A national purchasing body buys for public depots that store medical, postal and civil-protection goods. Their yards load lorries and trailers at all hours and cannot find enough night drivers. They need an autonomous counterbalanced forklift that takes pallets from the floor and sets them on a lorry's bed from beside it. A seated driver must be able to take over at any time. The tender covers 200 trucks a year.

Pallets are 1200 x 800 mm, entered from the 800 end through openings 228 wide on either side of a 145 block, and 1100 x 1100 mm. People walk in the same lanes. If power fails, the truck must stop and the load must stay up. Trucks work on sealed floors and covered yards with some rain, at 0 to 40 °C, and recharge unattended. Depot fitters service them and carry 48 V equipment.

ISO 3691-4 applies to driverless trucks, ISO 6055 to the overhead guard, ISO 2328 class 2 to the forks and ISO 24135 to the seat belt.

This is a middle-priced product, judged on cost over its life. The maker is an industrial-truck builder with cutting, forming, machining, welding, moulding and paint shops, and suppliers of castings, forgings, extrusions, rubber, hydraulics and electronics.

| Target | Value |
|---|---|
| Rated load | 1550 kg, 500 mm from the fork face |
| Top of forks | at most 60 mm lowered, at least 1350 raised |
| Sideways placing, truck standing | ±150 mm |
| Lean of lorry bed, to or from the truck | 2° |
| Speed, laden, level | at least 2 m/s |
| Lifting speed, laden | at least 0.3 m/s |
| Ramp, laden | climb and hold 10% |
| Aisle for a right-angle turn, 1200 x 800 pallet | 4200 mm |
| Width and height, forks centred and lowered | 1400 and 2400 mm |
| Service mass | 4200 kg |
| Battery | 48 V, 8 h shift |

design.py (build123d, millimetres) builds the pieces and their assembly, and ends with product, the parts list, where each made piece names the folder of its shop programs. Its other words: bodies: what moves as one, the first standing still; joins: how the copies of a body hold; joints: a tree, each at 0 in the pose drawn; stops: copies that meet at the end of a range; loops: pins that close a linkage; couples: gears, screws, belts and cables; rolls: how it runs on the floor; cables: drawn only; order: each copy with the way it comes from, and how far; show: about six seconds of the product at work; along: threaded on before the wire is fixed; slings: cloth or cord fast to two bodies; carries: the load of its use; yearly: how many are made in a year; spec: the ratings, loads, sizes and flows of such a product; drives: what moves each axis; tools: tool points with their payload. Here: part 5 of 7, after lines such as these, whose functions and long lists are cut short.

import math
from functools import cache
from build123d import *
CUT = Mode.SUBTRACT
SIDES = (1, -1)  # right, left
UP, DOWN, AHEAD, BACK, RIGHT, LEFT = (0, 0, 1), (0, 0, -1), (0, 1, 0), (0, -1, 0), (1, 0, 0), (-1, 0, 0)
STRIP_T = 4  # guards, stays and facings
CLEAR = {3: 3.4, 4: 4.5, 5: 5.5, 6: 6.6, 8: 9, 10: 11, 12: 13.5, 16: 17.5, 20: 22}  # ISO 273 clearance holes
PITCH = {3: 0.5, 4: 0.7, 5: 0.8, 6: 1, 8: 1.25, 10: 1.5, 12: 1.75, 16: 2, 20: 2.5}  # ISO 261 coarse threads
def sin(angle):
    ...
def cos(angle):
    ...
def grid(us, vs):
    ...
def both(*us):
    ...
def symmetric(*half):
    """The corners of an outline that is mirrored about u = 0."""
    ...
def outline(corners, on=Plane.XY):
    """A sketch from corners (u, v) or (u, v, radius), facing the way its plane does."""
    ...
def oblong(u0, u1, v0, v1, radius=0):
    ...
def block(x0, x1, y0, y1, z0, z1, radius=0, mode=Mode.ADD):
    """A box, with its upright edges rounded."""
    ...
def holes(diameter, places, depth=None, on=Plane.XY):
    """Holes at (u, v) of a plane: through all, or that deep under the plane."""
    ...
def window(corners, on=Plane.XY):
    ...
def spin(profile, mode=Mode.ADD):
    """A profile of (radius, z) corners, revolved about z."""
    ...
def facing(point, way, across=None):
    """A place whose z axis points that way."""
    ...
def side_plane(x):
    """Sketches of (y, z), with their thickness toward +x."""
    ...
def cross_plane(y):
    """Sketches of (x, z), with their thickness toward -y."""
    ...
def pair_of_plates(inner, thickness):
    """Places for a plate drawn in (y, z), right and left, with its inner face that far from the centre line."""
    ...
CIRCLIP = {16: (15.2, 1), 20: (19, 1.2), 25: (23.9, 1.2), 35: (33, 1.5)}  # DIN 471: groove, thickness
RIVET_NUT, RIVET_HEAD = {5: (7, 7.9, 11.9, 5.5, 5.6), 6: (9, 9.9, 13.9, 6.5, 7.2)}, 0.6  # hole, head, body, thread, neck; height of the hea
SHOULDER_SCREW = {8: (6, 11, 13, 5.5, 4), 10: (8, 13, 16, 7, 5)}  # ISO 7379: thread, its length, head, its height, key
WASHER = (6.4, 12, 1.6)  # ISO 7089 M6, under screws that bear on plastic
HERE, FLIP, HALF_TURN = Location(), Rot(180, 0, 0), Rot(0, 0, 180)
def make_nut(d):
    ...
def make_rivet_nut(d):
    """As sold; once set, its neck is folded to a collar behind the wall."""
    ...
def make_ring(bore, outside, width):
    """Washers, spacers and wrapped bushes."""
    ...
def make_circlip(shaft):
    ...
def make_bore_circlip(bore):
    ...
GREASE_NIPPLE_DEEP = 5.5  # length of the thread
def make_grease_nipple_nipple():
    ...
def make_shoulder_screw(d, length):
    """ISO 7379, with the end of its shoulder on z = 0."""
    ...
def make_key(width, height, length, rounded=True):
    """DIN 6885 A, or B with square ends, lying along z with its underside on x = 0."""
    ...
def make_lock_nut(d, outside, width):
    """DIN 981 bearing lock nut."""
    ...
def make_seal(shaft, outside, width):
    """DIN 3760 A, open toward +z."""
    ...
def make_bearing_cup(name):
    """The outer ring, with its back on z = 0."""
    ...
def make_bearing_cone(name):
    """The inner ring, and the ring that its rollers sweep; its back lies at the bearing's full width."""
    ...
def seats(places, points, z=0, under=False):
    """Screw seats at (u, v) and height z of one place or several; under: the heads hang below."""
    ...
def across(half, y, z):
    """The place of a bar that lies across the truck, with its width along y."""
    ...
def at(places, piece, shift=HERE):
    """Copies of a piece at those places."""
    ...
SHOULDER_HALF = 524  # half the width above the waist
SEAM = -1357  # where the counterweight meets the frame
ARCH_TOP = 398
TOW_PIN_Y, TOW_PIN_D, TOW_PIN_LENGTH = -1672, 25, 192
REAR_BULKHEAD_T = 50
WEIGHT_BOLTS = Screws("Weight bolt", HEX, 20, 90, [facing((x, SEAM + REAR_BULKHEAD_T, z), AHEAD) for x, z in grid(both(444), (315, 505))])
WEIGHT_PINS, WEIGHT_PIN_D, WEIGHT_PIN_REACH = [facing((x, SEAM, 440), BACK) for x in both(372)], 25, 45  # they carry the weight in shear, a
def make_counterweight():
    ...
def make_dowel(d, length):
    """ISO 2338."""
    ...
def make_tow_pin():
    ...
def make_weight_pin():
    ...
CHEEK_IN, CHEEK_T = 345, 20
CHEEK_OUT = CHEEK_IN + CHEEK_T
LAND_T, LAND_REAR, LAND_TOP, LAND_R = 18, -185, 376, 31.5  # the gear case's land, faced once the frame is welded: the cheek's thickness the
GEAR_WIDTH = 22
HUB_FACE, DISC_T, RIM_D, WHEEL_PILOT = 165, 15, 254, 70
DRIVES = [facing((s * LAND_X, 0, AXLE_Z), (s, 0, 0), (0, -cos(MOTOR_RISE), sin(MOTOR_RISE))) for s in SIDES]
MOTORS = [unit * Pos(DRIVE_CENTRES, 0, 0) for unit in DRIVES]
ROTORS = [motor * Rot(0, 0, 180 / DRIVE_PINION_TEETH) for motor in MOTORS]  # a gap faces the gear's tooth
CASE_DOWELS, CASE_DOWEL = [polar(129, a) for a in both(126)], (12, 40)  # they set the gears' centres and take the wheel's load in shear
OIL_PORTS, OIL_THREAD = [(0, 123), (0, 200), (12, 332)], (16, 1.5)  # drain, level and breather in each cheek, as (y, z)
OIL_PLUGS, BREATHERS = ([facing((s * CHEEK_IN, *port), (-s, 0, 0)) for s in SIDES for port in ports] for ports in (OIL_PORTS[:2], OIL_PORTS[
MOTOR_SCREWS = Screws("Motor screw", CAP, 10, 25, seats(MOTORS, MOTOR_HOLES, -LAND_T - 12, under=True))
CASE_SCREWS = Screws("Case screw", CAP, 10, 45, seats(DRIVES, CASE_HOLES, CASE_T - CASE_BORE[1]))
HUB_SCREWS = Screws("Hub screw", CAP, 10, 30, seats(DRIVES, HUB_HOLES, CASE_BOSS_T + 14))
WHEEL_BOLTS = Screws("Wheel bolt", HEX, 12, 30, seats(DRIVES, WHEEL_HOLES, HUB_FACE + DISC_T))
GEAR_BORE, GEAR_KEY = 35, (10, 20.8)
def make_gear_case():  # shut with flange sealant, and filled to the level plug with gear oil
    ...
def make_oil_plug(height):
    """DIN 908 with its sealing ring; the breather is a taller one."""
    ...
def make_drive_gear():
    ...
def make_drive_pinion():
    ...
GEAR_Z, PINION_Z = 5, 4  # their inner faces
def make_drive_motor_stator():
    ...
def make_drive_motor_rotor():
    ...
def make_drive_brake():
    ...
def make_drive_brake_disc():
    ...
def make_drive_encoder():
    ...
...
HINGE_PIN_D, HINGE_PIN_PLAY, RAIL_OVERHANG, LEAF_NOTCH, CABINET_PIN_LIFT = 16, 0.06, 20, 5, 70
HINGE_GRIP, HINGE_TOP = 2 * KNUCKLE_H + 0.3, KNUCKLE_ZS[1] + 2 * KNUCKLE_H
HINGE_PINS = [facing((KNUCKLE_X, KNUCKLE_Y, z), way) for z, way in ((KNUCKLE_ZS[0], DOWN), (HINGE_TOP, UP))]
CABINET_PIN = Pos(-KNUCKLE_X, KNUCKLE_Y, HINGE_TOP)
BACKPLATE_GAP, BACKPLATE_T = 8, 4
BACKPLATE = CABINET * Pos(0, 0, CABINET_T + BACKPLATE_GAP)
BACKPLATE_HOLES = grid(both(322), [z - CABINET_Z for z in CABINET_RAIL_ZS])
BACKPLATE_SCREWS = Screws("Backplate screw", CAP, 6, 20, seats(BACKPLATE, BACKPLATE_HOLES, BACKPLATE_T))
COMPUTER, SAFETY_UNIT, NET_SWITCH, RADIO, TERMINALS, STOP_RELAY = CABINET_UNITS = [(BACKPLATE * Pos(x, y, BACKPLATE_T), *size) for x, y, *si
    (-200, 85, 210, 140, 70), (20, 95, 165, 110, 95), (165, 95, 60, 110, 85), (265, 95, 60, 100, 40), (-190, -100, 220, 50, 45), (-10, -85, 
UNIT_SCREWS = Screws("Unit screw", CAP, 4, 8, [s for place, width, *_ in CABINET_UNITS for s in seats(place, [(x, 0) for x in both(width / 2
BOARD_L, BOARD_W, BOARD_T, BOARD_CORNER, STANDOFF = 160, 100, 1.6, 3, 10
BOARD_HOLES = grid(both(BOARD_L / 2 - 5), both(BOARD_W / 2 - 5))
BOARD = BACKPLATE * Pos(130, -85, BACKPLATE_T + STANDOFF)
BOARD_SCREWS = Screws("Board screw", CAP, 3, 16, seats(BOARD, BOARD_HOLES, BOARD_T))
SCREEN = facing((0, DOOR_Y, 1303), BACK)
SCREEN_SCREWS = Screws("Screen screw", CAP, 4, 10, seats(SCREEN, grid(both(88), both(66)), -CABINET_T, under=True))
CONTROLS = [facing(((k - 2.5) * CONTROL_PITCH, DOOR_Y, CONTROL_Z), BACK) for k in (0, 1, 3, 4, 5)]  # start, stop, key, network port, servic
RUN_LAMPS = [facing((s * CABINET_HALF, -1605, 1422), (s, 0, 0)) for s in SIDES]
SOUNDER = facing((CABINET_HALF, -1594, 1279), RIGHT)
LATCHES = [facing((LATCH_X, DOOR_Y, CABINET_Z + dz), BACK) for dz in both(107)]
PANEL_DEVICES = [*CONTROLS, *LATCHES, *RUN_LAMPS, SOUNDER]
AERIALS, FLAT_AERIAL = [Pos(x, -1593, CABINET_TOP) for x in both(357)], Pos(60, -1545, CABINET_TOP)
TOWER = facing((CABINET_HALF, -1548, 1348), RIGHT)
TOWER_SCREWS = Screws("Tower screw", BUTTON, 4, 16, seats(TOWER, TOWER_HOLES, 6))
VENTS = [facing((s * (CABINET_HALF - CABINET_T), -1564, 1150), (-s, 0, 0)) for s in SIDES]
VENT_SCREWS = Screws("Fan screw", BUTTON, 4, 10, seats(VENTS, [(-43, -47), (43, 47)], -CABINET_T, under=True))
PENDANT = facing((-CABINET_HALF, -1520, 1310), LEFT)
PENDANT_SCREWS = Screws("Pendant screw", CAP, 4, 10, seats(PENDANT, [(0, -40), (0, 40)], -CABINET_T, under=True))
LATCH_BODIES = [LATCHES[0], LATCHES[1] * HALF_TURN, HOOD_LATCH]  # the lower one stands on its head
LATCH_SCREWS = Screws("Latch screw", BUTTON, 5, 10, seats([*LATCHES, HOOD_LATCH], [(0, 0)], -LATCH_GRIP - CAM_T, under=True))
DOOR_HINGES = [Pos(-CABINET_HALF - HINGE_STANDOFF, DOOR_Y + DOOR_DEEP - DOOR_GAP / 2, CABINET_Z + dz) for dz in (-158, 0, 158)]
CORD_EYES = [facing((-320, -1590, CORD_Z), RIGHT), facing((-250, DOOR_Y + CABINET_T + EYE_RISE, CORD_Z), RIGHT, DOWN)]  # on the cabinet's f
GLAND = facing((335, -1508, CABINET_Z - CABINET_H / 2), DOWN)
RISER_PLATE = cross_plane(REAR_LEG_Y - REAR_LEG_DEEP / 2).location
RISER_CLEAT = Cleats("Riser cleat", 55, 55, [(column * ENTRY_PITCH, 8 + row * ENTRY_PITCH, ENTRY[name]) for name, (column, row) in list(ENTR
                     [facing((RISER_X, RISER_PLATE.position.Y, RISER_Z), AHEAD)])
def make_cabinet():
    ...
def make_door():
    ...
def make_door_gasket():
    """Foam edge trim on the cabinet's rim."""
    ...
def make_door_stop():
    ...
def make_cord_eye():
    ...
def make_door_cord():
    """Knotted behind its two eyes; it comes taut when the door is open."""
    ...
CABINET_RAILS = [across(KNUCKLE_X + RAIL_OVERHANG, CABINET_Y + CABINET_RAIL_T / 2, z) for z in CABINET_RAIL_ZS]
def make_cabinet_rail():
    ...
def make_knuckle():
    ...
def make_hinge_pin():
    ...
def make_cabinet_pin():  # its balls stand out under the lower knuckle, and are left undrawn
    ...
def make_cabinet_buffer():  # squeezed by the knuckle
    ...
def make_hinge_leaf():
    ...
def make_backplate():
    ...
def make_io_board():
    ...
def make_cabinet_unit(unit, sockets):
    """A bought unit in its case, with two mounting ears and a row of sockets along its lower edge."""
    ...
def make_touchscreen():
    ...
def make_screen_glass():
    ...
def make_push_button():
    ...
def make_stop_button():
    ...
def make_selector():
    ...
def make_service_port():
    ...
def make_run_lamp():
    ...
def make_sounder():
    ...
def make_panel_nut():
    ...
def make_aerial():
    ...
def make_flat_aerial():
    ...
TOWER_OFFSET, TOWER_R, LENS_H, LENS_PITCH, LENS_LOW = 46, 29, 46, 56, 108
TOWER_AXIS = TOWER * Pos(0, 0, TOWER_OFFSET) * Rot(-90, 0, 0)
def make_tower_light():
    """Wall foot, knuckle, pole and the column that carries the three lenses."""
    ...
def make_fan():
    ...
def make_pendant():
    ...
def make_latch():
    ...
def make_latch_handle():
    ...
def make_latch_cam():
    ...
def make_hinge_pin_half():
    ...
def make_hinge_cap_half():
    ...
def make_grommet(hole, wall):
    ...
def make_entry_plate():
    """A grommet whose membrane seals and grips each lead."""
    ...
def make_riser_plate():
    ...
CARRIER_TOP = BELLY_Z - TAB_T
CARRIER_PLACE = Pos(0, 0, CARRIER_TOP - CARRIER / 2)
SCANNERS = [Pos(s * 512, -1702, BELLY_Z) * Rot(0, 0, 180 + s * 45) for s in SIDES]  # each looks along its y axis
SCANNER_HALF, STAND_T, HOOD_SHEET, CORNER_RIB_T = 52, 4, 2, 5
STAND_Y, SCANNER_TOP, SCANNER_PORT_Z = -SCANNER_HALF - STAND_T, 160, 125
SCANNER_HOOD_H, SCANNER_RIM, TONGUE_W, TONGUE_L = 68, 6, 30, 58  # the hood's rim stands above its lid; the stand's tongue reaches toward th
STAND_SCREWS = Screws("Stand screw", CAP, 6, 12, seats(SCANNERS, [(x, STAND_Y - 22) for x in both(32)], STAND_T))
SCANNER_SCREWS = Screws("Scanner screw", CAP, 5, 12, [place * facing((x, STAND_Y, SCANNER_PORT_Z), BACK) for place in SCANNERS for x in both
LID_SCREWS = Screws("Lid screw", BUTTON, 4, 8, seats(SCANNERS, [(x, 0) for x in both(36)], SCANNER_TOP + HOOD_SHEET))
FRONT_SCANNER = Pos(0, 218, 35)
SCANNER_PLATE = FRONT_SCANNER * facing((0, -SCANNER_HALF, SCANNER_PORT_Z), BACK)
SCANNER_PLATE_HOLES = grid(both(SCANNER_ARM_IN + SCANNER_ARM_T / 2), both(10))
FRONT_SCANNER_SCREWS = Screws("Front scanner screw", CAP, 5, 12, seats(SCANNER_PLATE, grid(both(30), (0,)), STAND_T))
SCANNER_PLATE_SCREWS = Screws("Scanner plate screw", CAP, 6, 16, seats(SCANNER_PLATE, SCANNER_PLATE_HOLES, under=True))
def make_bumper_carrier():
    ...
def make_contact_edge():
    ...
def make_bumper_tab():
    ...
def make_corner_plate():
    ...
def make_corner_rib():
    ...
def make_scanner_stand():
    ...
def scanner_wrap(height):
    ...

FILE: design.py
def make_scanner_hood():
    with BuildPart() as hood:
        scanner_wrap(SCANNER_HOOD_H + SCANNER_RIM)
        extrude(outline(symmetric((30, -1), (17, 56, 4)), cross_plane(SCANNER_HALF + 10)), 12, mode=CUT)  # shows the status lamps
        holes(3.4, grid(both(42), (54,)), 4, cross_plane(SCANNER_HALF + 1.5))
        holes(3.4, [*grid(both(40), (54,)), (0, 7)], on=Plane.YZ)
    return hood.part


def make_scanner_guard():
    with BuildPart() as guard:
        scanner_wrap(32)
    return guard.part


def make_scanner_lid():
    with BuildPart() as lid:
        block(-SCANNER_HALF - 2, SCANNER_HALF + 2, 1 - SCANNER_HALF, SCANNER_HALF + 2, 0, HOOD_SHEET, 3)
        holes(CLEAR[4], [(x, 0) for x in both(36)])
    return lid.part


def make_scanner():
    with BuildPart() as scanner:
        block(-SCANNER_HALF, SCANNER_HALF, -SCANNER_HALF, SCANNER_HALF, 92, SCANNER_TOP, 8)
        spin([(0, 26), (47, 26, 4), (47, 46), (35, 84), (38, 92), (0, 92)])
        SCANNER_SCREWS.tapped(SCANNERS[0])
        LID_SCREWS.tapped(SCANNERS[0])
    return scanner.part


def make_scanner_arm():
    root, end, (low, high) = BEAM_Y + BEAM_W / 2, SCANNER_PLATE.position.Y - STAND_T, SCANNER_ARM_ZS
    with BuildPart() as arm:
        extrude(outline([(root, 108), (-10, low, 40), (end, low), (end, high), (root + 15, high, 10), (root, 165)]), SCANNER_ARM_T)
        SCANNER_PLATE_SCREWS.tapped(side_plane(SCANNER_ARM_IN).location)
    return arm.part


def make_scanner_plate():
    half = SCANNER_ARM_IN + SCANNER_ARM_T
    with BuildPart() as plate:
        block(-half, half, -20, 20, 0, STAND_T, 3)
        window(oblong(-12, 22, -10, 10, 8))  # for the cable
        holes(CLEAR[6], SCANNER_PLATE_HOLES)
        FRONT_SCANNER_SCREWS.cleared(SCANNER_PLATE)
    return plate.part


def make_pitch_sensor():
    with BuildPart() as sensor:
        block(-41, 41, -10, 10, 0, 4, 3)
        block(-25, 25, -20, 20, 0, 24, 4)
        holes(CLEAR[5], MAST_SENSOR_HOLES)
    return sensor.part


# ---------------------------------------------------------------- Places
STEP_Y = (FRONT_BULKHEAD + MID_BULKHEAD - BULKHEAD_T) / 2
ANCHORS = [*[Pos(x, RAM_Y - CHAIN_R, ANCHOR_TIE_Z + TIE_T) for x in both(SHEAVE_X)], *[Pos(x, RAM_Y + CHAIN_R, SHELF_TOP) for x in both(SHEAVE_X)]]
SHEAVES = [facing((s * (SHEAVE_X - SHEAVE_W / 2), RAM_Y, SHEAVE_Z), (s, 0, 0)) for s in SIDES]
PULLEY = facing((0, RAM_Y, PULLEY_Z), RIGHT)

LEG_GROMMETS = [facing((s * (LEG_IN - REAR_LEG_WIDE), REAR_LEG_Y, LEG_ENTRY_Z), (-s, 0, 0)) for s in SIDES]
SMALL_GROMMETS = [*[facing((s * (LEG_IN - REAR_LEG_WIDE), rear_leg_y(z), z), (-s, 0, 0)) for s, z in grid(SIDES, LEG_EXIT_ZS)],
                  *[facing((-175, y, ROOF_TOP - ROOF_TUBE / 2), way) for y, way in ((ROOF_REAR, BACK), (SLAT_REAR, AHEAD))]]


def lug_places(middle):
    return [side_plane(s * middle + dx).location for s in SIDES for dx in (LUG_GAP / 2, -LUG_SPAN)]


if __name__ == "__main__":
    assembly = Compound(children=[
        # Frame
        Pos(0, 0, BELLY_Z) * make_belly_plate(),  # Belly plate-1
        cross_plane(SEAM + REAR_BULKHEAD_T).location * make_rear_bulkhead(),  # Rear bulkhead-1
        cross_plane(FRONT_BULKHEAD).location * make_front_bulkhead(),  # Front bulkhead-1
        cross_plane(MID_BULKHEAD).location * make_middle_bulkhead(),  # Middle bulkhead-1
        HERE * make_right_side(),  # Right side-1
        HERE * make_left_side(),  # Left side-1
        side_plane(CHEEK_IN).location * make_right_cheek(),  # Right cheek-1
        facing((-CHEEK_IN, 0, 0), LEFT, BACK) * make_left_cheek(),  # Left cheek-1
        *at(pair_of_plates(CHEEK_OUT, FENDER_OUT - CHEEK_OUT), make_fender()),  # Fender
        across(CHEEK_IN, BEAM_Y, BEAM_Z) * make_cross_beam(),  # Cross beam-1
        *at(lug_places(PIVOT_X), make_frame_pivot_lug()),  # Frame pivot lug
        *at(lug_places(TILT_X), make_frame_tilt_lug()),  # Frame tilt lug
        *at(pair_of_plates(SCANNER_ARM_IN, SCANNER_ARM_T), make_scanner_arm()),  # Scanner arm
        *at(pair_of_plates(STRUT_X - STRUT_PIN[1] / 2 - HOOD_LUG_T, HOOD_LUG_T), make_lower_strut_lug()),  # Lower strut lug
        *at(pair_of_plates(TRAY_IN, TRAY_T), make_cable_tray()),  # Cable tray
        cross_plane(BULKHEAD_BACK).location * make_edge_trim(FRONT_WINDOW, FRONT_BULKHEAD_T),  # Front edge trim-1
        cross_plane(MID_BULKHEAD - BULKHEAD_T).location * make_edge_trim(MIDDLE_WINDOW, BULKHEAD_T),  # Middle edge trim-1
        *at([Pos(0, STEP_Y, 0), Pos(0, STEP_Y, 0) * HALF_TURN], make_step()),  # Step
        *at(pair_of_plates(SIDE_IN, SIDE_T), make_sill()),  # Sill
        *at(pair_of_plates(GUARD_EAR_X, BULKHEAD_T), make_guard_ear()),  # Guard ear
        Pos(0, 0, STEER_PLATE_Z) * make_steer_plate(),  # Steer plate-1
        *at(pair_of_plates(168, BULKHEAD_T), make_steer_gusset()),  # Steer gusset
        cross_plane(GEAR_GUARD_Y + STRIP_T).location * make_gear_guard(),  # Gear guard-1
        Pos(0, 0, DECK_Z) * make_deck(),  # Deck-1
        HERE * make_counterweight(),  # Counterweight-1
        Pos(0, TOW_PIN_Y, ARCH_TOP + 1) * make_tow_pin(),  # Tow pin-1
        *at(WEIGHT_PINS, make_weight_pin()),  # Weight pin
        # Traction
        *at(MOTORS, make_drive_motor_stator()),  # Drive motor stator
        *at(ROTORS, make_drive_motor_rotor()),  # Drive motor rotor
        *at(MOTORS, make_drive_brake()),  # Drive brake
        *at(MOTORS, make_drive_brake_disc()),  # Drive brake disc
        *at(MOTORS, make_drive_encoder()),  # Drive encoder
        *at(ROTORS, make_key(8, 7, 20), Pos(8.5, 0, PINION_Z + GEAR_WIDTH / 2)),  # Drive pinion key
        *at(ROTORS, make_drive_pinion(), Pos(0, 0, PINION_Z)),  # Drive pinion
        *at(ROTORS, make_circlip(25), Pos(0, 0, PINION_Z + GEAR_WIDTH + 0.05)),  # Drive pinion circlip
        *at(DRIVES, make_gear_case()),  # Gear case
        *at(seats(DRIVES, CASE_DOWELS, -LAND_T), make_dowel(*CASE_DOWEL)),  # Case dowel
        *at(OIL_PLUGS, make_oil_plug(4.5)),  # Oil plug
        *at(BREATHERS, make_oil_plug(18)),  # Breather
        *at(DRIVES, make_hub_housing()),  # Hub housing
        *at(DRIVES, make_hub_input()),  # Hub input
        *at(DRIVES, make_hub_output()),  # Hub output
        *at(DRIVES, make_key(GEAR_KEY[0], 8, GEAR_WIDTH, rounded=False), Pos(12.5, 0, GEAR_Z + GEAR_WIDTH / 2)),  # Drive gear key
        *at(DRIVES, make_drive_gear(), Pos(0, 0, GEAR_Z)),  # Drive gear
        *at(DRIVES, make_circlip(35), Pos(0, 0, GEAR_Z - 1.55)),  # Drive gear circlip
        *at(DRIVES, make_front_rim()),  # Front rim
        *at(DRIVES, make_front_tyre()),  # Front tyre
        # Steering
        STEER * make_steer_housing(),  # Steer housing-1
        *at([STEER * Pos(0, 0, LOWER_CUP) * FLIP, STEER * Pos(0, 0, UPPER_CUP)], make_bearing_cup("30212")),  # Steer bearing cup
        *at([STEER * Pos(0, 0, LOWER_CUP) * FLIP, STEER * Pos(0, 0, UPPER_CUP)], make_bearing_cone("30212")),  # Steer bearing cone
        STEER * Pos(0, 0, 397) * make_seal(90, 110, 12),  # Steer seal-1
        STEER * make_steer_post(),  # Steer post-1
        STEER * Pos(POST_KEY_FLOOR, 0, POST_KEY_Z) * make_key(STEER_GEAR_KEY[0], 9, STEER_KEY_LENGTH),  # Steer gear key-1
        STEER * Pos(0, 0, STEER_GEAR_Z) * make_steer_gear(),  # Steer gear-1
        STEER * Pos(0, 0, STEER_NUT_Z) * make_lock_nut(45, 65, 10),  # Steer nut-1
        Pos(0, 0, DECK_TOP) * make_motor_plate(),  # Motor plate-1
        *at(seats(HERE, MOTOR_PLATE_DOWELS, MOTOR_PLATE_TOP - MOTOR_PLATE_DOWEL[1]), make_dowel(*MOTOR_PLATE_DOWEL)),  # Motor plate dowel
        STEER_MOTOR * make_steer_motor(),  # Steer motor-1
        STEER_MOTOR * make_steer_motor_shaft(),  # Steer motor shaft-1
        STEER_MOTOR * Pos(8.5, 0, STEER_PINION_Z + STEER_GEAR_WIDTH / 2) * make_key(8, 7, STEER_KEY_LENGTH),  # Steer pinion key-1
        STEER_MOTOR * Pos(0, 0, STEER_PINION_Z) * make_steer_pinion(),  # Steer pinion-1
        STEER_MOTOR * Pos(0, 0, STEER_PINION_Z - 1.25) * make_circlip(25),  # Steer pinion circlip-1
        STEER * Pos(0, 0, POST_TOP) * make_steer_magnet(),  # Steer magnet-1
        STEER * Pos(0, 0, MOTOR_PLATE_TOP) * make_steer_sensor(),  # Steer sensor-1
        REAR_WHEELS[0] * make_rear_axle(),  # Rear axle-1
        *at(REAR_WHEELS, make_rear_hub()),  # Rear hub
        *at(REAR_WHEELS, make_rear_tyre()),  # Rear tyre
        *at(REAR_WHEELS, make_tyre_band(), Pos(0, 0, REAR_TYRE_IN)),  # Tyre band
        *at([w * p for w in REAR_WHEELS for p in (Pos(0, 0, INNER_CUP) * FLIP, Pos(0, 0, OUTER_CUP))], make_bearing_cup("30207")),  # Wheel bearing cup
        *at([w * p for w in REAR_WHEELS for p in (Pos(0, 0, INNER_CUP) * FLIP, Pos(0, 0, OUTER_CUP))], make_bearing_cone("30207")),  # Wheel bearing cone
        *at(REAR_WHEELS, make_seal(AXLE_SEAT, 72, 8), Pos(0, 0, REAR_TYRE_IN + 1)),  # Wheel seal
        *at(REAR_WHEELS, make_lock_nut(30, 45, 7), Pos(0, 0, AXLE_NUT_Z)),  # Axle nut
        *at(REAR_WHEELS, make_hub_cap()),  # Hub cap
        # Power and hydraulics
        BATTERY * make_battery(),  # Battery-1
        HERE * make_heat_plate(),  # Heat plate-1
        *at(INVERTERS[:2], make_inverter()),  # Inverter
        INVERTERS[2] * make_pump_inverter(),  # Pump inverter-1
        *at(HEAT_SINKS, make_heat_sink()),  # Heat sink
        *at(BAFFLE_POSTS, make_baffle_post()),  # Baffle post
        HERE * make_baffle(),  # Baffle-1
        *at(CONTACTORS, make_contactor()),  # Contactor
        MAIN_FUSE * make_main_fuse(),  # Main fuse-1
        PRECHARGE * make_precharge(),  # Precharge unit-1
        BRANCH_FUSES * make_branch_fuses(),  # Branch fuses-1
        BLOWER * make_blower(),  # Blower-1
        STEER_DRIVER * make_steer_driver(),  # Steer driver-1
        CONVERTER * make_converter(),  # Converter-1
        CHARGER * make_charging_contacts(),  # Charging contacts-1
        TANK * make_tank(),  # Oil tank-1
        PUMP * make_pump_unit(),  # Pump unit-1
        *at(JUNCTIONS, make_junction_box()),  # Junction box
        VALVES * make_valve_block(),  # Valve block-1
        # Mast
        *at(RAILS, make_rail()),  # Rail
        *at([Pos(x, RAIL_REAR + REAR_RIB / 2, RAIL_LOW) for x in both(MAST_HALF - RIB_T / 2)], make_rear_rib()),  # Rear rib
        *at([Pos(x, RAIL_FRONT - FRONT_RIB / 2, RAIL_LOW) for x in both(MAST_HALF - RIB_T / 2)], make_front_rib()),  # Front rib
        Pos(0, 0, RAIL_LOW - MAST_FOOT_T) * make_mast_foot(),  # Mast foot-1
        cross_plane(RAIL_REAR).location * make_lower_tie(),  # Lower tie-1
        Pos(0, 0, ANCHOR_TIE_Z) * make_anchor_tie(),  # Anchor tie-1
        ANCHOR_WEB * make_anchor_web(),  # Anchor web-1
        Pos(0, 0, 1000) * make_middle_tie(),  # Middle tie-1
        *at(pair_of_plates(MAST_HALF, GUSSET_T), make_mast_gusset()),  # Mast gusset
        across(MAST_HALF, -70, 2048) * make_top_tie(),  # Top tie-1
        *at(pair_of_plates(PIVOT_X - EYE_W / 2, EYE_W), make_mast_pivot_lug()),  # Mast pivot lug
        *at([facing((x - EYE_W / 2, *PIVOT), RIGHT) for x in both(PIVOT_X)], make_ring(*PIVOT_BUSH)),  # Pivot bush
        *at([across(LUG_SPAN - x, TILT_EYE[0], TILT_SHELF_Z + TILT_SHELF_T / 2) for x in both(TILT_X)], make_tilt_shelf()),  # Tilt shelf
        *at([Pos(x, RAIL_Y + (REAR_RIB - FRONT_RIB) / 2, TILT_SHELF_Z - 25) for x in both(MAST_HALF - RIB_T / 2)], make_rail_pad()),  # Rail pad
        side_plane(MAST_HALF).location * make_rail_plate(),  # Rail plate-1
        *at(lug_places(TILT_X), make_mast_tilt_lug()),  # Mast tilt lug
        *at(PINS, make_pivot_pin()),  # Pivot pin
        *at(PIN_NIPPLES, make_grease_nipple_nipple()),  # Pin nipple
        *at(TILT_CYLINDERS, make_tilt_barrel()),  # Tilt barrel
        *at([TILT_CYLINDERS[0], TILT_CYLINDERS[1] * HALF_TURN], make_tilt_rod()),  # Tilt rod
        Pos(0, RAM_Y, 0) * make_lift_barrel(),  # Lift barrel-1
        Pos(0, RAM_Y, 0) * make_lift_rod(),  # Lift rod-1
        CROSSHEAD * make_crosshead(),  # Crosshead-1
        cross_plane(RAM_Y).location * make_pulley_strap(),  # Pulley strap-1
        *at([Pos(0, RAM_Y, CHAIN_GUARD_Z), Pos(0, RAM_Y, CHAIN_GUARD_Z) * HALF_TURN], make_chain_guard()),  # Chain guard
        facing((-CHAIN_GUARD_END, RAM_Y, SHEAVE_Z + GUIDE_R + 1 + KEEPER_GAP + 7.5), LEFT) * make_cable_keeper(),  # Cable keeper-1
        *at(SHEAVES, make_chain_sheave()),  # Chain sheave
        *at(SHEAVES, make_sheave_inner()),  # Sheave inner ring
        *at(SHEAVES, make_sheave_outer()),  # Sheave outer ring
        *at(SHEAVES, make_bore_circlip(SHEAVE_BEARING[1]), Pos(0, 0, -(RING_GROOVE_W + RING_T) / 2)),  # Sheave retaining ring
        *at([facing((s * (SHEAVE_CLIP + 0.05), RAM_Y, SHEAVE_Z), (s, 0, 0)) for s in SIDES], make_circlip(35)),  # Sheave circlip
        CROSSHEAD * Pos(0, 0, -GUIDE_IN - 0.3) * FLIP * make_cable_pulley(),  # Cable pulley-1
        PULLEY * Pos(0, 0, -PULLEY_W / 2) * make_hose_pulley(),  # Hose pulley-1
        PULLEY * make_pulley_pin(),  # Pulley pin-1
        *at([CROSSHEAD * Pos(0, 0, -GUIDE_CLIP - 0.05) * FLIP, PULLEY * Pos(0, 0, -STRAP_OUT - 0.15) * FLIP], make_circlip(20)),  # Pulley circlip
        *at(ANCHORS, make_chain_anchor()),  # Chain anchor
        *at([a * p for a, grip in zip(ANCHORS, (TIE_T, TIE_T, SHELF_T, SHELF_T)) for p in (HERE, Pos(0, 0, -grip) * FLIP)], make_nut(16)),  # Anchor nut
        HEIGHT_ENCODER * make_height_encoder(),  # Height encoder-1
        BED_SCANNER * make_bed_scanner(),  # Bed scanner-1
        HERE * make_scanner_shield(),  # Scanner shield-1
        HERE * make_limit_switch(),  # Limit switch-1
        PITCH_SENSOR * make_pitch_sensor(),  # Pitch sensor-1
        # Carriage, shifter, forks
        *at(pair_of_plates(CARRIAGE_PLATE_IN, CARRIAGE_PLATE_T), make_carriage_plate()),  # Carriage plate
        *at(ROLLERS, make_roller_stub()),  # Roller stub
        *at(ROLLERS, make_thrust_pad()),  # Thrust pad
        *at(ROLLERS, make_thrust_screw()),  # Thrust screw
        *at(ROLLERS, make_nut(THRUST_SCREW[0]), Pos(0, 0, STUB_BACK - CARRIAGE_PLATE_T) * FLIP),  # Thrust nut
        *at(ROLLERS, make_roller_outer()),  # Roller outer ring
        HERE * make_carriage_upper_bar(),  # Carriage upper bar-1
        HERE * make_carriage_lower_bar(),  # Carriage lower bar-1
        HERE * make_cylinder_lug(),  # Cylinder lug-1
        *at(pair_of_plates(CARRIAGE_PLATE_IN + CARRIAGE_PLATE_T, DOUBLER_T), make_carriage_doubler()),  # Carriage doubler
        Pos(0, 0, SHELF_TOP - SHELF_T) * make_anchor_shelf(),  # Anchor shelf-1
        CARRIAGE_TIE * make_carriage_tie(),  # Carriage tie-1
        HEIGHT_EYE * make_eye_bolt(HEIGHT_EYE_LENGTH),  # Height eye-1
        ENCODER_BRACKET * make_encoder_bracket(),  # Encoder bracket-1
        *at(PAD_NIPPLES, make_grease_nipple_nipple()),  # Pad nipple
        *at([Pos(x, y, CARRIAGE_UPPER[1] - 12) for x, y in PAD_DOWELS], make_dowel(8, 16)),  # Pad dowel
        *at([facing((x, PAD_DOWELS[0][1], CARRIAGE_UPPER[1]), RIGHT) for x in both(PAD_X)], make_upper_pad()),  # Upper pad
        *at([facing((x, CARRIAGE_FACE, LOWER_PAD_Z), AHEAD) for x in both(PAD_X)], make_lower_pad()),  # Lower pad
        PALLET_CAMERA * make_pallet_camera(),  # Pallet camera-1
        SHIFT_ENCODER * make_shift_encoder(),  # Shift encoder-1
        HANGER * make_hanger(),  # Hanger-1
        WIRE_EYE * make_eye_bolt(WIRE_EYE_LENGTH),  # Shift eye-1
        HERE * make_upper_fork_bar(),  # Upper fork bar-1
        HERE * make_lower_fork_bar(),  # Lower fork bar-1
        *at(SHIFT_POSTS, make_shift_post()),  # Shift post
        HERE * make_shift_lug(),  # Shift lug-1
        *at([Pos(x, 0, 0) for x in both(SHIFT_HOOK_X)], make_shift_hook()),  # Shift hook
        SHIFT_CYLINDER * make_shift_barrel(),  # Shift barrel-1
        SHIFT_CYLINDER * make_shift_rod(),  # Shift rod-1
        *at(SHIFT_PINS, make_shift_pin()),  # Shift pin
        *at(SHIFT_PINS, make_ring(*SHIFT_SPACER), Pos(0, 0, -SHIFT_LUG_T - 0.2) * FLIP),  # Shift spacer
        *at(SHIFT_PINS, make_circlip(SHIFT_PIN_D), Pos(0, 0, SHIFT_CLIP - 0.05) * FLIP),  # Shift circlip
        BACKREST * make_backrest_bow(),  # Backrest bow-1
        across(SHIFTER_HALF, BACKREST_FRONT - BACKREST_DEPTH / 2, BACKREST_RAIL_Z + 8) * make_backrest_rail(),  # Backrest rail-1
        *at([Pos((k - 2.5) * BACKREST_PITCH, BACKREST_FRONT - 22.5, BACKREST_RAIL_Z + 16) for k in range(6)], make_backrest_bar()),  # Backrest bar
        *at([Pos(x, BACKREST_FRONT - 36, POST_Z + POST_LENGTH / 2 + 2) for x in both(BAR_HALF + POST_W / 2)], make_backrest_stay()),  # Backrest stay
        *at(FORKS, make_fork()),  # Fork
        *at(FORKS, make_upper_hook(), Pos(0, 0, UPPER_HOOK_Z)),  # Upper hook
        *at(FORKS, make_lower_hook(), Pos(0, 0, LOWER_HOOK_Z) * Rot(0, 180, 0)),  # Lower hook
        *at(FORKS, make_lock_pin(), Pos(0, LOCK_PIN_Y - FORK_BACK, UPPER_HOOK_Z + UPPER_HOOK_H)),  # Lock pin
        *at(FORKS, make_tip_sensor(), TIP_SENSOR),  # Tip sensor
        # Guard and roof
        *at(FRONT_LEGS, make_front_leg()),  # Front leg
        *at(REAR_LEGS, make_rear_leg()),  # Rear leg
        *at(pair_of_plates(LEG_IN, STRIP_T), make_leg_face()),  # Leg face
        *at([Pos(438, 0, DECK_TOP), Pos(-438, 0, DECK_TOP + GUARD_FOOT_T) * Rot(0, 180, 0)], make_rear_foot()),  # Rear foot
        *at(pair_of_plates(LEG_IN - GUARD_FOOT_T, GUARD_FOOT_T), make_front_foot()),  # Front foot
        ROOF_TUBE_PLACE * make_roof_tube(),  # Roof tube-1
        *at([across(LEG_IN, y, ROOF_TOP - SLAT_T - 20) for y in ROOF_BAR_YS], make_roof_bar()),  # Roof bar
        *at(SLATS, make_roof_slat()),  # Roof slat

        *at(pair_of_plates(LEG_OUT, STRIP_T), make_roof_facing()),  # Roof facing
        *at(pair_of_plates(HOOD_LUG_IN, HOOD_LUG_T), make_hood_lug()),  # Hood lug
        RISER_PLATE * make_riser_plate(),  # Riser plate-1
        DASH_PLATE * make_dash_plate(),  # Dash plate-1
        side_plane(LEG_IN + 14).location * make_mirror_stay(),  # Mirror stay-1
        facing((-LEG_IN, leg_y(1540) - 8, 1540), (0, -cos(LEG_LEAN), -sin(LEG_LEAN)), (0, sin(LEG_LEAN), -cos(LEG_LEAN))) * make_grab_handle(),  # Grab handle-1
        *at(pair_of_plates(KNUCKLE_X - HINGE_LEAF_T / 2, HINGE_LEAF_T), make_hinge_leaf()),  # Hinge leaf
        *at([Pos(x, KNUCKLE_Y, z + dz) for dz in (0, KNUCKLE_H) for x in both(KNUCKLE_X) for z in KNUCKLE_ZS], make_knuckle()),  # Knuckle
        *at([facing((x, ROOF_REAR, ROOF_Z), BACK) for x in both(LEG_IN + LEG_WIDE / 2)], make_tube_plug()),  # Tube plug
        Pos(0, PEDESTAL_Y, ROOF_TOP) * make_pedestal_base(),  # Pedestal base-1
        PEDESTAL * make_pedestal(),  # Pedestal-1
        LIDAR * make_lidar(),  # Lidar-1
        LIDAR * make_lidar_dome(),  # Lidar dome-1
        HERE * make_camera_bracket(),  # Camera bracket-1
        ROOF_CAMERA * make_roof_camera(),  # Roof camera-1
        *at(WARNING_LAMPS, make_warning_lamp()),  # Warning lamp
        *at(WORK_LIGHTS, make_work_light()),  # Work light
        *at(SIDE_SENSORS, make_side_sensor()),  # Side sensor
        # Covers and the driver's place
        side_plane(SHOULDER_HALF - PANEL_DEPTH).location * make_right_panel(),  # Right panel-1
        facing((PANEL_DEPTH - SHOULDER_HALF, 0, 0), LEFT, BACK) * make_left_panel(),  # Left panel-1
        *at(PANEL_BRACKETS, make_panel_bracket()),  # Panel bracket
        HERE * make_hood(),  # Hood-1
        across(HOOD_LUG_IN, HOOD_RAIL_Y, HOOD_UNDERSIDE - HOOD_RAIL_H / 2) * make_hood_rail(),  # Hood rail-1
        *at(pair_of_plates(HOOD_LUG_IN - HOOD_PLAY - HOOD_ARM_T, HOOD_ARM_T), make_hood_arm()),  # Hood arm
        *at(pair_of_plates(STRUT_X + STRUT_PIN[1] / 2, HOOD_LUG_T), make_upper_strut_lug()),  # Upper strut lug
        *at(HOOD_PINS, make_shoulder_screw(10, 10)),  # Hood pin
        *at(STRUT_PINS, make_shoulder_screw(*STRUT_PIN)),  # Strut pin
        *at(STRUTS, make_gas_spring_tube()),  # Gas spring tube
        *at(STRUTS, make_gas_spring_rod()),  # Gas spring rod
        HERE * make_hood_pod(),  # Hood pod-1
        HERE * make_top_cover(),  # Top cover-1
        HERE * make_floor(),  # Floor-1
        *at(pair_of_plates(196, SIDE_T), make_floor_rib()),  # Floor rib
        TOE * make_floor_mat(),  # Floor mat-1
        *at(PEDALS, make_pedal()),  # Pedal
        HERE * make_right_cowl(),  # Right cowl-1
        HERE * make_left_cowl(),  # Left cowl-1
        DASH * make_right_dash(),  # Right dash-1
        DASH * make_left_dash(),  # Left dash-1
        DISPLAY * make_display(),  # Display-1
        DASH_TOP * make_dash_apron(),  # Dash apron-1
        SWITCH_POD * make_switch_pod(),  # Switch pod-1
        STEERING_WHEEL * make_steering_column(),  # Steering column-1
        STEERING_WHEEL * make_column_tube(),  # Column tube-1
        STEERING_WHEEL * make_steering_wheel(),  # Steering wheel-1
        SEAT * make_seat(),  # Seat-1
        SEAT * make_seat_back(),  # Seat back-1
        SEAT * make_belt_reel(),  # Belt reel-1
        SEAT * make_belt_buckle(),  # Belt buckle-1
        HERE * make_armrest(),  # Armrest-1
        # Cabinet
        CABINET * make_cabinet(),  # Cabinet-1
        DOOR * make_door(),  # Door-1
        *at(LATCHES, make_door_stop(), Pos(0, 0, -LATCH_GRIP)),  # Door stop
        CABINET * Pos(0, 0, CABINET_DEEP) * make_door_gasket(),  # Door gasket-1
        *at(CABINET_RAILS, make_cabinet_rail()),  # Cabinet rail
        *at(HINGE_PINS, make_hinge_pin()),  # Hinge pin
        *at(HINGE_PINS, make_circlip(HINGE_PIN_D), Pos(0, 0, -HINGE_GRIP - 0.05) * FLIP),  # Hinge circlip
        CABINET_PIN * make_cabinet_pin(),  # Cabinet pin-1
        Pos(-KNUCKLE_X, 0, HINGE_TOP) * make_cabinet_buffer(),  # Cabinet buffer-1
        *at(seats(BACKPLATE, BACKPLATE_HOLES, -BACKPLATE_GAP), make_ring(6.4, 12, BACKPLATE_GAP)),  # Backplate spacer
        BACKPLATE * make_backplate(),  # Backplate-1
        COMPUTER[0] * make_cabinet_unit(COMPUTER, 7),  # Computer-1
        SAFETY_UNIT[0] * make_cabinet_unit(SAFETY_UNIT, 7),  # Safety controller-1
        NET_SWITCH[0] * make_cabinet_unit(NET_SWITCH, 3),  # Network switch-1
        RADIO[0] * make_cabinet_unit(RADIO, 2),  # Radio-1
        TERMINALS[0] * make_cabinet_unit(TERMINALS, 16),  # Terminal strip-1
        STOP_RELAY[0] * make_cabinet_unit(STOP_RELAY, 3),  # Stop relay-1
        *at(seats(BOARD, BOARD_HOLES, -STANDOFF), make_ring(3.2, 6, STANDOFF)),  # Board spacer
        BOARD * make_io_board(),  # IO board-1
        SCREEN * make_touchscreen(),  # Touchscreen-1
        SCREEN * make_screen_glass(),  # Screen glass-1
        CONTROLS[0] * make_push_button(),  # Start button-1
        CONTROLS[1] * make_stop_button(),  # Stop button-1
        MODE_SELECTOR * make_selector(),  # Mode selector-1
        CONTROLS[2] * make_selector(),  # Key switch-1
        *at(CONTROLS[3:], make_service_port()),  # Service port
        *at(RUN_LAMPS, make_run_lamp()),  # Run lamp
        SOUNDER * make_sounder(),  # Sounder-1
        *at([*seats(PANEL_DEVICES, [(0, 0)], -CABINET_T), MODE_SELECTOR * Pos(0, 0, -SHELL), HOOD_LATCH * Pos(0, 0, -HOOD_T)], make_panel_nut(), FLIP),  # Panel nut
        *at(AERIALS, make_aerial()),  # Aerial
        FLAT_AERIAL * make_flat_aerial(),  # Flat aerial-1
        *at([*AERIALS, FLAT_AERIAL], make_nut(8), Pos(0, 0, -CABINET_T) * FLIP),  # Aerial nut
        TOWER * make_tower_light(),  # Tower light-1
        TOWER_AXIS * Pos(0, 0, LENS_LOW) * make_ring(40, 2 * TOWER_R, LENS_H),  # Green lens-1
        TOWER_AXIS * Pos(0, 0, LENS_LOW + LENS_PITCH) * make_ring(40, 2 * TOWER_R, LENS_H),  # Amber lens-1
        TOWER_AXIS * Pos(0, 0, LENS_LOW + 2 * LENS_PITCH) * make_ring(40, 2 * TOWER_R, LENS_H),  # Red lens-1
        *at(VENTS, make_fan()),  # Filter fan
        PENDANT * make_pendant(),  # Pendant-1
        *at(LATCH_BODIES, make_latch()),  # Latch
        *at(LATCH_BODIES, make_latch_handle()),  # Latch handle
        *at([*LATCHES, HOOD_LATCH], make_latch_cam(), Pos(0, 0, -LATCH_GRIP)),  # Latch cam
        *at(CORD_EYES, make_cord_eye()),  # Cord eye
        HERE * make_door_cord(),  # Door cord-1
        *at(DOOR_HINGES, make_hinge_pin_half()),  # Hinge pin half
        *at(DOOR_HINGES, make_hinge_cap_half()),  # Hinge cap half
        GLAND * make_entry_plate(),  # Grommet-1
        *at(SMALL_GROMMETS, make_grommet(20, LEG_WALL)),  # Small grommet
        *at(LEG_GROMMETS, make_grommet(LEG_ENTRY_D, LEG_WALL)),  # Leg grommet
        Pos(SEAT_X, SEAT_LEAD_Y, HOOD_Z) * make_grommet(20, HOOD_T),  # Hood grommet-1
        # Bumper and scanners
        CARRIER_PLACE * make_bumper_carrier(),  # Bumper carrier-1
        CARRIER_PLACE * make_contact_edge(),  # Contact edge-1
        *at([Pos(0, y, CARRIER_TOP) * turn for turn in (HERE, HALF_TURN) for y in BUMPER_TAB_YS], make_bumper_tab()),  # Bumper tab
        *at([Pos(0, 0, CARRIER_TOP), Pos(0, 0, BELLY_Z) * Rot(0, 180, 0)], make_corner_plate()),  # Corner plate
        *at([place * Pos(0, BELLY_Z, 0) for place in pair_of_plates(555, CORNER_RIB_T)], make_corner_rib()),  # Corner rib
        *at(SCANNERS, make_scanner_stand()),  # Scanner stand
        *at(SCANNERS, make_scanner_hood(), Pos(0, 0, SCANNER_TOP - SCANNER_HOOD_H)),  # Scanner hood
        *at(SCANNERS, make_scanner_guard(), Pos(0, 0, 10)),  # Scanner guard
        *at([*SCANNERS, FRONT_SCANNER], make_scanner()),  # Scanner
        SCANNER_PLATE * make_scanner_plate(),  # Scanner plate-1
        *at(SCANNERS, make_scanner_lid(), Pos(0, 0, SCANNER_TOP)),  # Scanner lid
        # Cleats
        *HOSE_CLEATS.copies(),  # Hose cleat
        *MAST_CLEATS.copies(),  # Mast cleat
        *MOTOR_CLEATS.copies(),  # Motor cleat
        *SIGNAL_CLEATS.copies(),  # Signal cleat
        *BATTERY_CLEAT.copies(),  # Battery cleat
        *CHARGE_CLEAT.copies(),  # Charge cleat
        *SCANNER_CLEATS.copies(),  # Scanner cleat
        *RISER_CLEAT.copies(),  # Riser cleat
        # Nuts, washers and screws
        *at(SMALL_RIVET_NUTS, make_rivet_nut(5)),  # Small rivet nut
        *at(LARGE_RIVET_NUTS, make_rivet_nut(6)),  # Large rivet nut
        *TOWER_SCREWS.nuts(6 + CABINET_T),  # Tower nut
        *LIDAR_SCREWS.nuts(3 + PEDESTAL_T),  # Lidar nut
        *PEDAL_SCREWS.nuts(5 + FLOOR_T),  # Pedal nut
        *POD_SCREWS.nuts(WASHER[2] + POD_FLOOR + HOOD_T),  # Pod nut
        *at(POD_SCREWS.seats, make_ring(*WASHER), Pos(0, 0, -WASHER[2])),  # Pod washer
        *at(PAD_SCREWS.seats, make_ring(*WASHER), Pos(0, 0, -WASHER[2])),  # Pad washer
        *at(COWL_SCREWS.seats, make_ring(*WASHER), Pos(0, 0, -WASHER[2])),  # Cowl washer
        *at(COVER_SCREWS.seats, make_ring(*WASHER), Pos(0, 0, -WASHER[2])),  # Cover washer
        *WEIGHT_BOLTS.copies(),  # Weight bolt
        *MOTOR_SCREWS.copies(),  # Motor screw
        *CASE_SCREWS.copies(),  # Case screw
        *HUB_SCREWS.copies(),  # Hub screw
        *WHEEL_BOLTS.copies(),  # Wheel bolt
        *HOUSING_SCREWS.copies(),  # Housing screw
        *CAP_SCREWS.copies(),  # Hub cap screw
        *MOTOR_PLATE_SCREWS.copies(),  # Motor plate screw
        *STEER_MOTOR_SCREWS.copies(),  # Steer motor screw
        *SENSOR_SCREWS.copies(),  # Steer sensor screw
        *KEEPER_SCREWS.copies(),  # Keeper screw
        *RAM_BOLT.copies(),  # Ram bolt
        *CROSSHEAD_BOLT.copies(),  # Crosshead bolt
        *LIFT_STOPS.copies(),  # Lift stop screw
        *FLAG_SCREWS.copies(),  # Limit switch screw
        *BED_SCANNER_SCREWS.copies(),  # Bed scanner screw
        *HOOK_SCREWS.copies(),  # Hook screw
        *PAD_SCREWS.copies(),  # Pad screw
        *BACKREST_SCREWS.copies(),  # Backrest screw
        *STOP_SCREWS.copies(),  # Fork stop screw
        *CARRIAGE_SCREWS.copies(),  # Carriage sensor screw
        *TIP_SCREWS.copies(),  # Tip sensor screw
        *BUMPER_BOLTS.copies(),  # Bumper bolt
        *BATTERY_BOLTS.copies(),  # Battery bolt
        *TANK_SCREWS.copies(),  # Tank screw
        *PUMP_SCREWS.copies(),  # Pump screw
        *VALVE_SCREWS.copies(),  # Valve screw
        *CHARGER_SCREWS.copies(),  # Contact screw
        *GUARD_BOLTS.copies(),  # Guard bolt
        *FLOOR_SCREWS.copies(),  # Floor screw
        *ROOF_SCREWS.copies(),  # Roof tube screw
        *COWL_SCREWS.copies(),  # Cowl screw
        *PANEL_SCREWS.copies(),  # Panel screw
        *HEAT_PLATE_SCREWS.copies(),  # Heat plate screw
        *INVERTER_SCREWS.copies(),  # Inverter screw
        *JUNCTION_SCREWS.copies(),  # Junction screw
        *DECK_SCREWS.copies(),  # Deck screw
        *BLOWER_SCREWS.copies(),  # Blower screw
        *COVER_SCREWS.copies(),  # Cover screw
        *LEG_SCREWS.copies(),  # Leg screw
        *PEDESTAL_SCREWS.copies(),  # Pedestal screw
        *LIDAR_SCREWS.copies(),  # Lidar screw
        *CAMERA_BRACKET_SCREWS.copies(),  # Camera bracket screw
        *CAMERA_SCREWS.copies(),  # Camera screw
        *SEAT_SCREWS.copies(),  # Seat screw
        *POD_SCREWS.copies(),  # Pod screw
        *PEDAL_SCREWS.copies(),  # Pedal screw
        *DASH_SCREWS.copies(),  # Dash screw
        *DISPLAY_SCREWS.copies(),  # Display screw
        *COLUMN_SCREWS.copies(),  # Column screw
        *BACKPLATE_SCREWS.copies(),  # Backplate screw
        *UNIT_SCREWS.copies(),  # Unit screw
        *BOARD_SCREWS.copies(),  # Board screw
        *SCREEN_SCREWS.copies(),  # Screen screw
        *TOWER_SCREWS.copies(),  # Tower screw
        *VENT_SCREWS.copies(),  # Fan screw
        *PENDANT_SCREWS.copies(),  # Pendant screw
        *LATCH_SCREWS.copies(),  # Latch screw
        *STAND_SCREWS.copies(),  # Stand screw
        *SCANNER_SCREWS.copies(),  # Scanner screw
        *LID_SCREWS.copies(),  # Lid screw
        *FRONT_SCANNER_SCREWS.copies(),  # Front scanner screw
        *SCANNER_PLATE_SCREWS.copies(),  # Scanner plate screw
        *MAST_SENSOR_SCREWS.copies(),  # Mast sensor screw
        *PRECHARGE_SCREWS.copies(),  # Precharge screw
        *BAFFLE_SCREWS.copies(),  # Baffle screw
        *HOSE_CLEATS.screws.copies(),  # Hose cleat screw
        *MAST_CLEATS.screws.copies(),  # Mast cleat screw
        *MOTOR_CLEATS.screws.copies(),  # Motor cleat screw
        *SIGNAL_CLEATS.screws.copies(),  # Signal cleat screw
        *BATTERY_CLEAT.screws.copies(),  # Battery cleat screw
        *CHARGE_CLEAT.screws.copies(),  # Charge cleat screw
        *SCANNER_CLEATS.screws.copies(),  # Scanner cleat screw
        *RISER_CLEAT.screws.copies(),  # Riser cleat screw
    ])


# ---------------------------------------------------------------- Bill of materials
TEAL, GREY, DARK, BLACK = "#17c9c6 paint", "#626466 paint", "#3c3d3f paint", "#232425 paint"
GREY_PLASTIC, DARK_PLASTIC, ZINC = "#626466 plastic", "#2e2f31 plastic", "zinc steel"
PLATE, SHEET, C45, ALLOY, GEAR_STEEL = "structural steel S355", "steel DC01", "steel C45", "alloy steel 42CrMo4", "case-hardening steel 16MnCr5"
MILD, IRON, DUCTILE, POM = "mild steel S235", "cast iron", "ductile iron", "acetal (POM)"

# Cut edges within reach are rounded to 1 mm before painting; they are drawn sharp
MADE = [  # material, finish, and how many of each piece
    (PLATE, TEAL, {"Belly plate": 1, "Rear bulkhead": 1, "Corner plate": 2, "Corner rib": 2}),
    (MILD, TEAL, {"Right side": 1, "Left side": 1, "Scanner stand": 2}),
    (PLATE, GREY, {"Front bulkhead": 1, "Middle bulkhead": 1, "Right cheek": 1, "Left cheek": 1, "Cross beam": 1, "Frame pivot lug": 4, "Frame tilt lug": 4, "Sill": 2, "Guard ear": 2,
                   "Rail": 2, "Rear rib": 2, "Front rib": 2, "Mast foot": 1, "Lower tie": 1, "Anchor tie": 1, "Anchor web": 1, "Mast gusset": 2, "Top tie": 1, "Mast pivot lug": 2,
                   "Rail pad": 2, "Tilt shelf": 2, "Mast tilt lug": 4, "Crosshead": 1, "Chain guard": 2, "Carriage plate": 2, "Scanner arm": 2, "Lower strut lug": 2, "Carriage upper bar": 1,
                   "Carriage lower bar": 1, "Cylinder lug": 1, "Carriage doubler": 2, "Anchor shelf": 1, "Carriage tie": 1, "Cable keeper": 1,
                   "Hanger": 1, "Upper fork bar": 1, "Lower fork bar": 1, "Shift post": 2, "Shift lug": 1, "Shift hook": 2,
                   "Hood lug": 2, "Front leg": 2, "Rear leg": 2, "Rear foot": 2, "Front foot": 2, "Roof tube": 1, "Roof bar": 3, "Roof slat": 6}),
    (PLATE, DARK, {"Steer plate": 1, "Steer gusset": 2, "Gear guard": 1, "Deck": 1, "Motor plate": 1}),
    (MILD, GREY, {"Fender": 2, "Step": 2, "Middle tie": 1, "Pulley strap": 1, "Backrest bow": 1, "Backrest rail": 1, "Backrest bar": 6, "Backrest stay": 2, "Leg face": 2, "Hood rail": 1, "Dash plate": 1, "Mirror stay": 1, "Grab handle": 1,
                  "Hinge leaf": 2, "Knuckle": 8, "Cabinet rail": 2, "Door stop": 2, "Cord eye": 2, "Hood": 1, "Hood arm": 2, "Upper strut lug": 2, "Floor": 1, "Floor rib": 2, "Bumper carrier": 1, "Bumper tab": 4,
                  "Cable tray": 2, "Riser plate": 1, "Rail plate": 1, "Roof facing": 2, "Scanner shield": 1, "Scanner plate": 1, "Encoder bracket": 1}),
    (SHEET, GREY, {"Pedestal base": 1, "Pedestal": 1, "Camera bracket": 1, "Cabinet": 1, "Door": 1, "Scanner hood": 2, "Scanner guard": 2, "Scanner lid": 2, "Dash apron": 1, "Baffle": 1}),
    (SHEET, ZINC, {"Panel bracket": 4, "Backplate": 1}),
    (IRON, TEAL, {"Counterweight": 1}),
    (DUCTILE, GREY, {"Gear case": 2, "Front rim": 2}),
    (DUCTILE, BLACK, {"Rear hub": 2, "Steer housing": 1}),
    (GEAR_STEEL, "steel", {"Drive gear": 2, "Drive pinion": 2, "Steer gear": 1, "Steer pinion": 1}),
    (ALLOY, "blackened steel", {"Steer post": 1, "Rear axle": 1, "Shift pin": 2, "Weight pin": 2}),
    (C45, TEAL, {"Tow pin": 1}),
    (C45, GREY, {"Chain sheave": 2}),
    (C45, BLACK, {"Hub cap": 2}),
    (C45, ZINC, {"Pivot pin": 6, "Pulley pin": 1, "Lock pin": 2, "Hinge pin": 2}),
    ("aluminium 5052-H32", "#77797b paint", {"Heat plate": 1}),
    (POM, GREY_PLASTIC, {"Hose pulley": 1, "Cable pulley": 1, "Upper pad": 2, "Lower pad": 2}),
    ("ABS", "#7a7c7e plastic", {"Right panel": 1, "Left panel": 1}),
    ("ABS", GREY_PLASTIC, {"Top cover": 1, "Right dash": 1, "Left dash": 1}),
    ("PP", GREY_PLASTIC, {"Right cowl": 1, "Left cowl": 1, "Hood pod": 1}),
    ("rubber", "black rubber", {"Floor mat": 1}),
    ("FR4", "green plastic", {"IO board": 1}),
]


def thread(d, z0, z1, male=True, pitch=None):
    return [{"male": male, "d": d, "pitch": pitch or PITCH[d], "from": [0, 0, z0], "to": [0, 0, z1]}]


def unit(count, sold_as, material, finish, grams, threads=None, **more):
    return count, {"bought": sold_as, "material": material, "finish": finish, "grams": grams, **({"threads": threads} if threads else {}), **more}


def circlips(count, shaft, grams):
    groove, thick = CIRCLIP[shaft]
    return unit(count, f"shaft circlip DIN 471 {shaft} x {thick}, groove {groove} x {thick + 0.1:g}", "spring steel", "blackened steel", grams, flexible=True)


def rivet_nuts(count, d, grams):
    _, _, body, threaded, _ = RIVET_NUT[d]
    return unit(count, f"blind rivet nut M{d}, reduced head, sheet 0.5-3, steel", ZINC, ZINC, grams, thread(d, threaded - body, -body, False))


def panel_unit(count, sold_as, finish, grams):
    return unit(count, sold_as, "PC", finish, grams, thread(22, 0, -14, pitch=1.5))


STEEL, RACE, ALUMINIUM = "steel C45", "bearing steel 100Cr6", "aluminium 6061-T6"
DRIVE_MOTOR = "AC traction motor 48 V 4.5 kW 2730 rpm, 45 N m peak, with shaft seal, spring-applied brake 46 N m 24 V, safety-rated encoder with two outputs, and temperature sensor"
HUB = "planetary reducer 6:1, wheel hub with taper roller bearings and seals, 1500 N m, 2500 kg"
REAR_TYRE = "press-on polyurethane tyre 380 x 114 x 270 on its steel band"
STEER_DRIVE = f"permanent-magnet gear motor 48 V 600 W, planetary {STEER_BOX_RATIO}:1, 190 N m, with encoder"
TILT_RAM = f"hydraulic cylinder 63/35 x {TILT_OUT - TILT_IN:.0f}, eye ends for 30 mm pins, 180 bar"
LIFT_RAM = f"hydraulic cylinder 63/50 x {LIFT // 2}, single-acting, with hose-burst valve, 180 bar"
SHIFT_RAM = f"hydraulic cylinder {SHIFT_BORE}/{SHIFT_ROD_D} x {2 * SHIFT} with swivel elbows, eye ends for {SHIFT_PIN_D} mm pins, 180 bar"
MAST_ROLLER = f"combined mast roller {ROLLER_D:g} x {ROLLER_W} on a weld-on stub, sealed, with a screw-adjusted {THRUST_D} mm thrust pad of oil-filled polyamide, 60 kN radial, 25 kN axial"
SHEAVE_UNIT = "double-row angular contact ball bearing 3207-2RS, 35 x 72 x 27, sealed, 40 kN"
FORK_UNIT = f"forged fork ISO 2328 2A {FORK_W} x {FORK_T} x {FORK_LENGTH}, 1000 kg at 500, with hooks, cable grooves and sensor pocket"
GAS_SPRING = f"hood gas spring 450 N with cushioned end stop, 8/18, {STRUT_OUT} between eyes, stroke {STRUT_STROKE}"
STEER_BEARING, WHEEL_BEARING = "taper roller bearing 30212, 60 x 110 x 23.75", "taper roller bearing 30207, 35 x 72 x 18.25"
LIDAR_UNIT, SCREEN_UNIT, TOWER_UNIT = "3D navigation lidar 360 x 59 degrees, 24 V 7 W", "touchscreen 7 inch, 24 V 6 W", "LED tower light 24 V 4 W, three tiers, folding wall foot"
LATCH_UNIT, HINGE_UNIT = "quarter-turn compression latch with folding handle, for a 22 mm hole, grip 32", "weld-on lift-off hinge 12 x 60, 30 kg a pair"
COLUMN_UNIT = f"steering column that tilts {COLUMN_TILT} degrees, with its lock, wheel, friction feel and angle sensor 24 V"
SEAT_UNIT = "low suspension seat with folding, latching back, retracting lap belt to ISO 24135, seat and buckle switches and mini-lever armrest 24 V"
BOUGHT = {
    "Drive motor stator": unit(2, DRIVE_MOTOR, ALUMINIUM, DARK, 26000),
    "Drive motor rotor": unit(2, DRIVE_MOTOR, STEEL, "steel", 12000),
    "Drive brake": unit(2, DRIVE_MOTOR, STEEL, ZINC, 5300),
    "Drive brake disc": unit(2, DRIVE_MOTOR, STEEL, "blackened steel", 500),
    "Drive encoder": unit(2, DRIVE_MOTOR, ALUMINIUM, BLACK, 200),
    "Hub housing": unit(2, HUB, DUCTILE, DARK, 9500),
    "Hub input": unit(2, HUB, GEAR_STEEL, "steel", 1400),
    "Hub output": unit(2, HUB, STEEL, GREY, 7800, WHEEL_BOLTS.threads(DRIVES[0], DISC_T, slice(6), 19)),
    "Front tyre": unit(2, "solid rubber tyre 200/50-10 with retaining nose", "rubber", "#55575a rubber", 24000),
    "Rear tyre": unit(2, REAR_TYRE, "TPU", "#f5b955 plastic", 7000),
    "Tyre band": unit(2, REAR_TYRE, MILD, BLACK, 3900),
    "Drive pinion key": unit(2, "parallel key DIN 6885 A 8 x 7 x 20", STEEL, "steel", 8),
    "Drive gear key": unit(2, "parallel key DIN 6885 B 10 x 8 x 22", STEEL, "steel", 14),
    "Steer pinion key": unit(1, "parallel key DIN 6885 A 8 x 7 x 45", STEEL, "steel", 19),
    "Steer gear key": unit(1, "parallel key DIN 6885 A 14 x 9 x 45", STEEL, "steel", 42),
    "Drive pinion circlip": circlips(2, 25, 2),
    "Steer pinion circlip": circlips(1, 25, 2),
    "Drive gear circlip": circlips(2, 35, 4),
    "Sheave circlip": circlips(2, 35, 4),
    "Sheave retaining ring": unit(2, f"bore circlip DIN 472 {SHEAVE_BEARING[1]} x {RING_T}, groove {RING_GROOVE_D} x {RING_GROOVE_W}", "spring steel", "blackened steel", 20, flexible=True),
    "Pulley circlip": circlips(2, 20, 1.3),
    "Shift circlip": circlips(2, SHIFT_PIN_D, 2),
    "Hinge circlip": circlips(2, HINGE_PIN_D, 0.8),
    "Oil plug": unit(4, "screw plug DIN 908 M16x1.5 with sealing ring", ZINC, ZINC, 25, thread(OIL_THREAD[0], 0, -12, pitch=OIL_THREAD[1])),
    "Breather": unit(2, "gearbox breather M16x1.5 with sealing ring", "brass C360", "nickel", 55, thread(OIL_THREAD[0], 0, -12, pitch=OIL_THREAD[1])),
    **{name: unit(len(places), "grease nipple M6, DIN 71412 A, straight", ZINC, ZINC, 3.1, thread(6, -GREASE_NIPPLE_DEEP, 0)) for name, places in (("Pin nipple", PIN_NIPPLES), ("Pad nipple", PAD_NIPPLES))},
    "Hood pin": unit(2, "shoulder screw 10 x 10, M8, ISO 7379, 12.9", ALLOY, "blackened steel", 21, thread(8, 0, -SHOULDER_SCREW[10][1])),
    "Strut pin": unit(4, "shoulder screw 8 x 12, M6, ISO 7379, 12.9", ALLOY, "blackened steel", 12, thread(6, 0, -SHOULDER_SCREW[8][1])),
    "Gas spring tube": unit(2, GAS_SPRING, MILD, BLACK, 190),
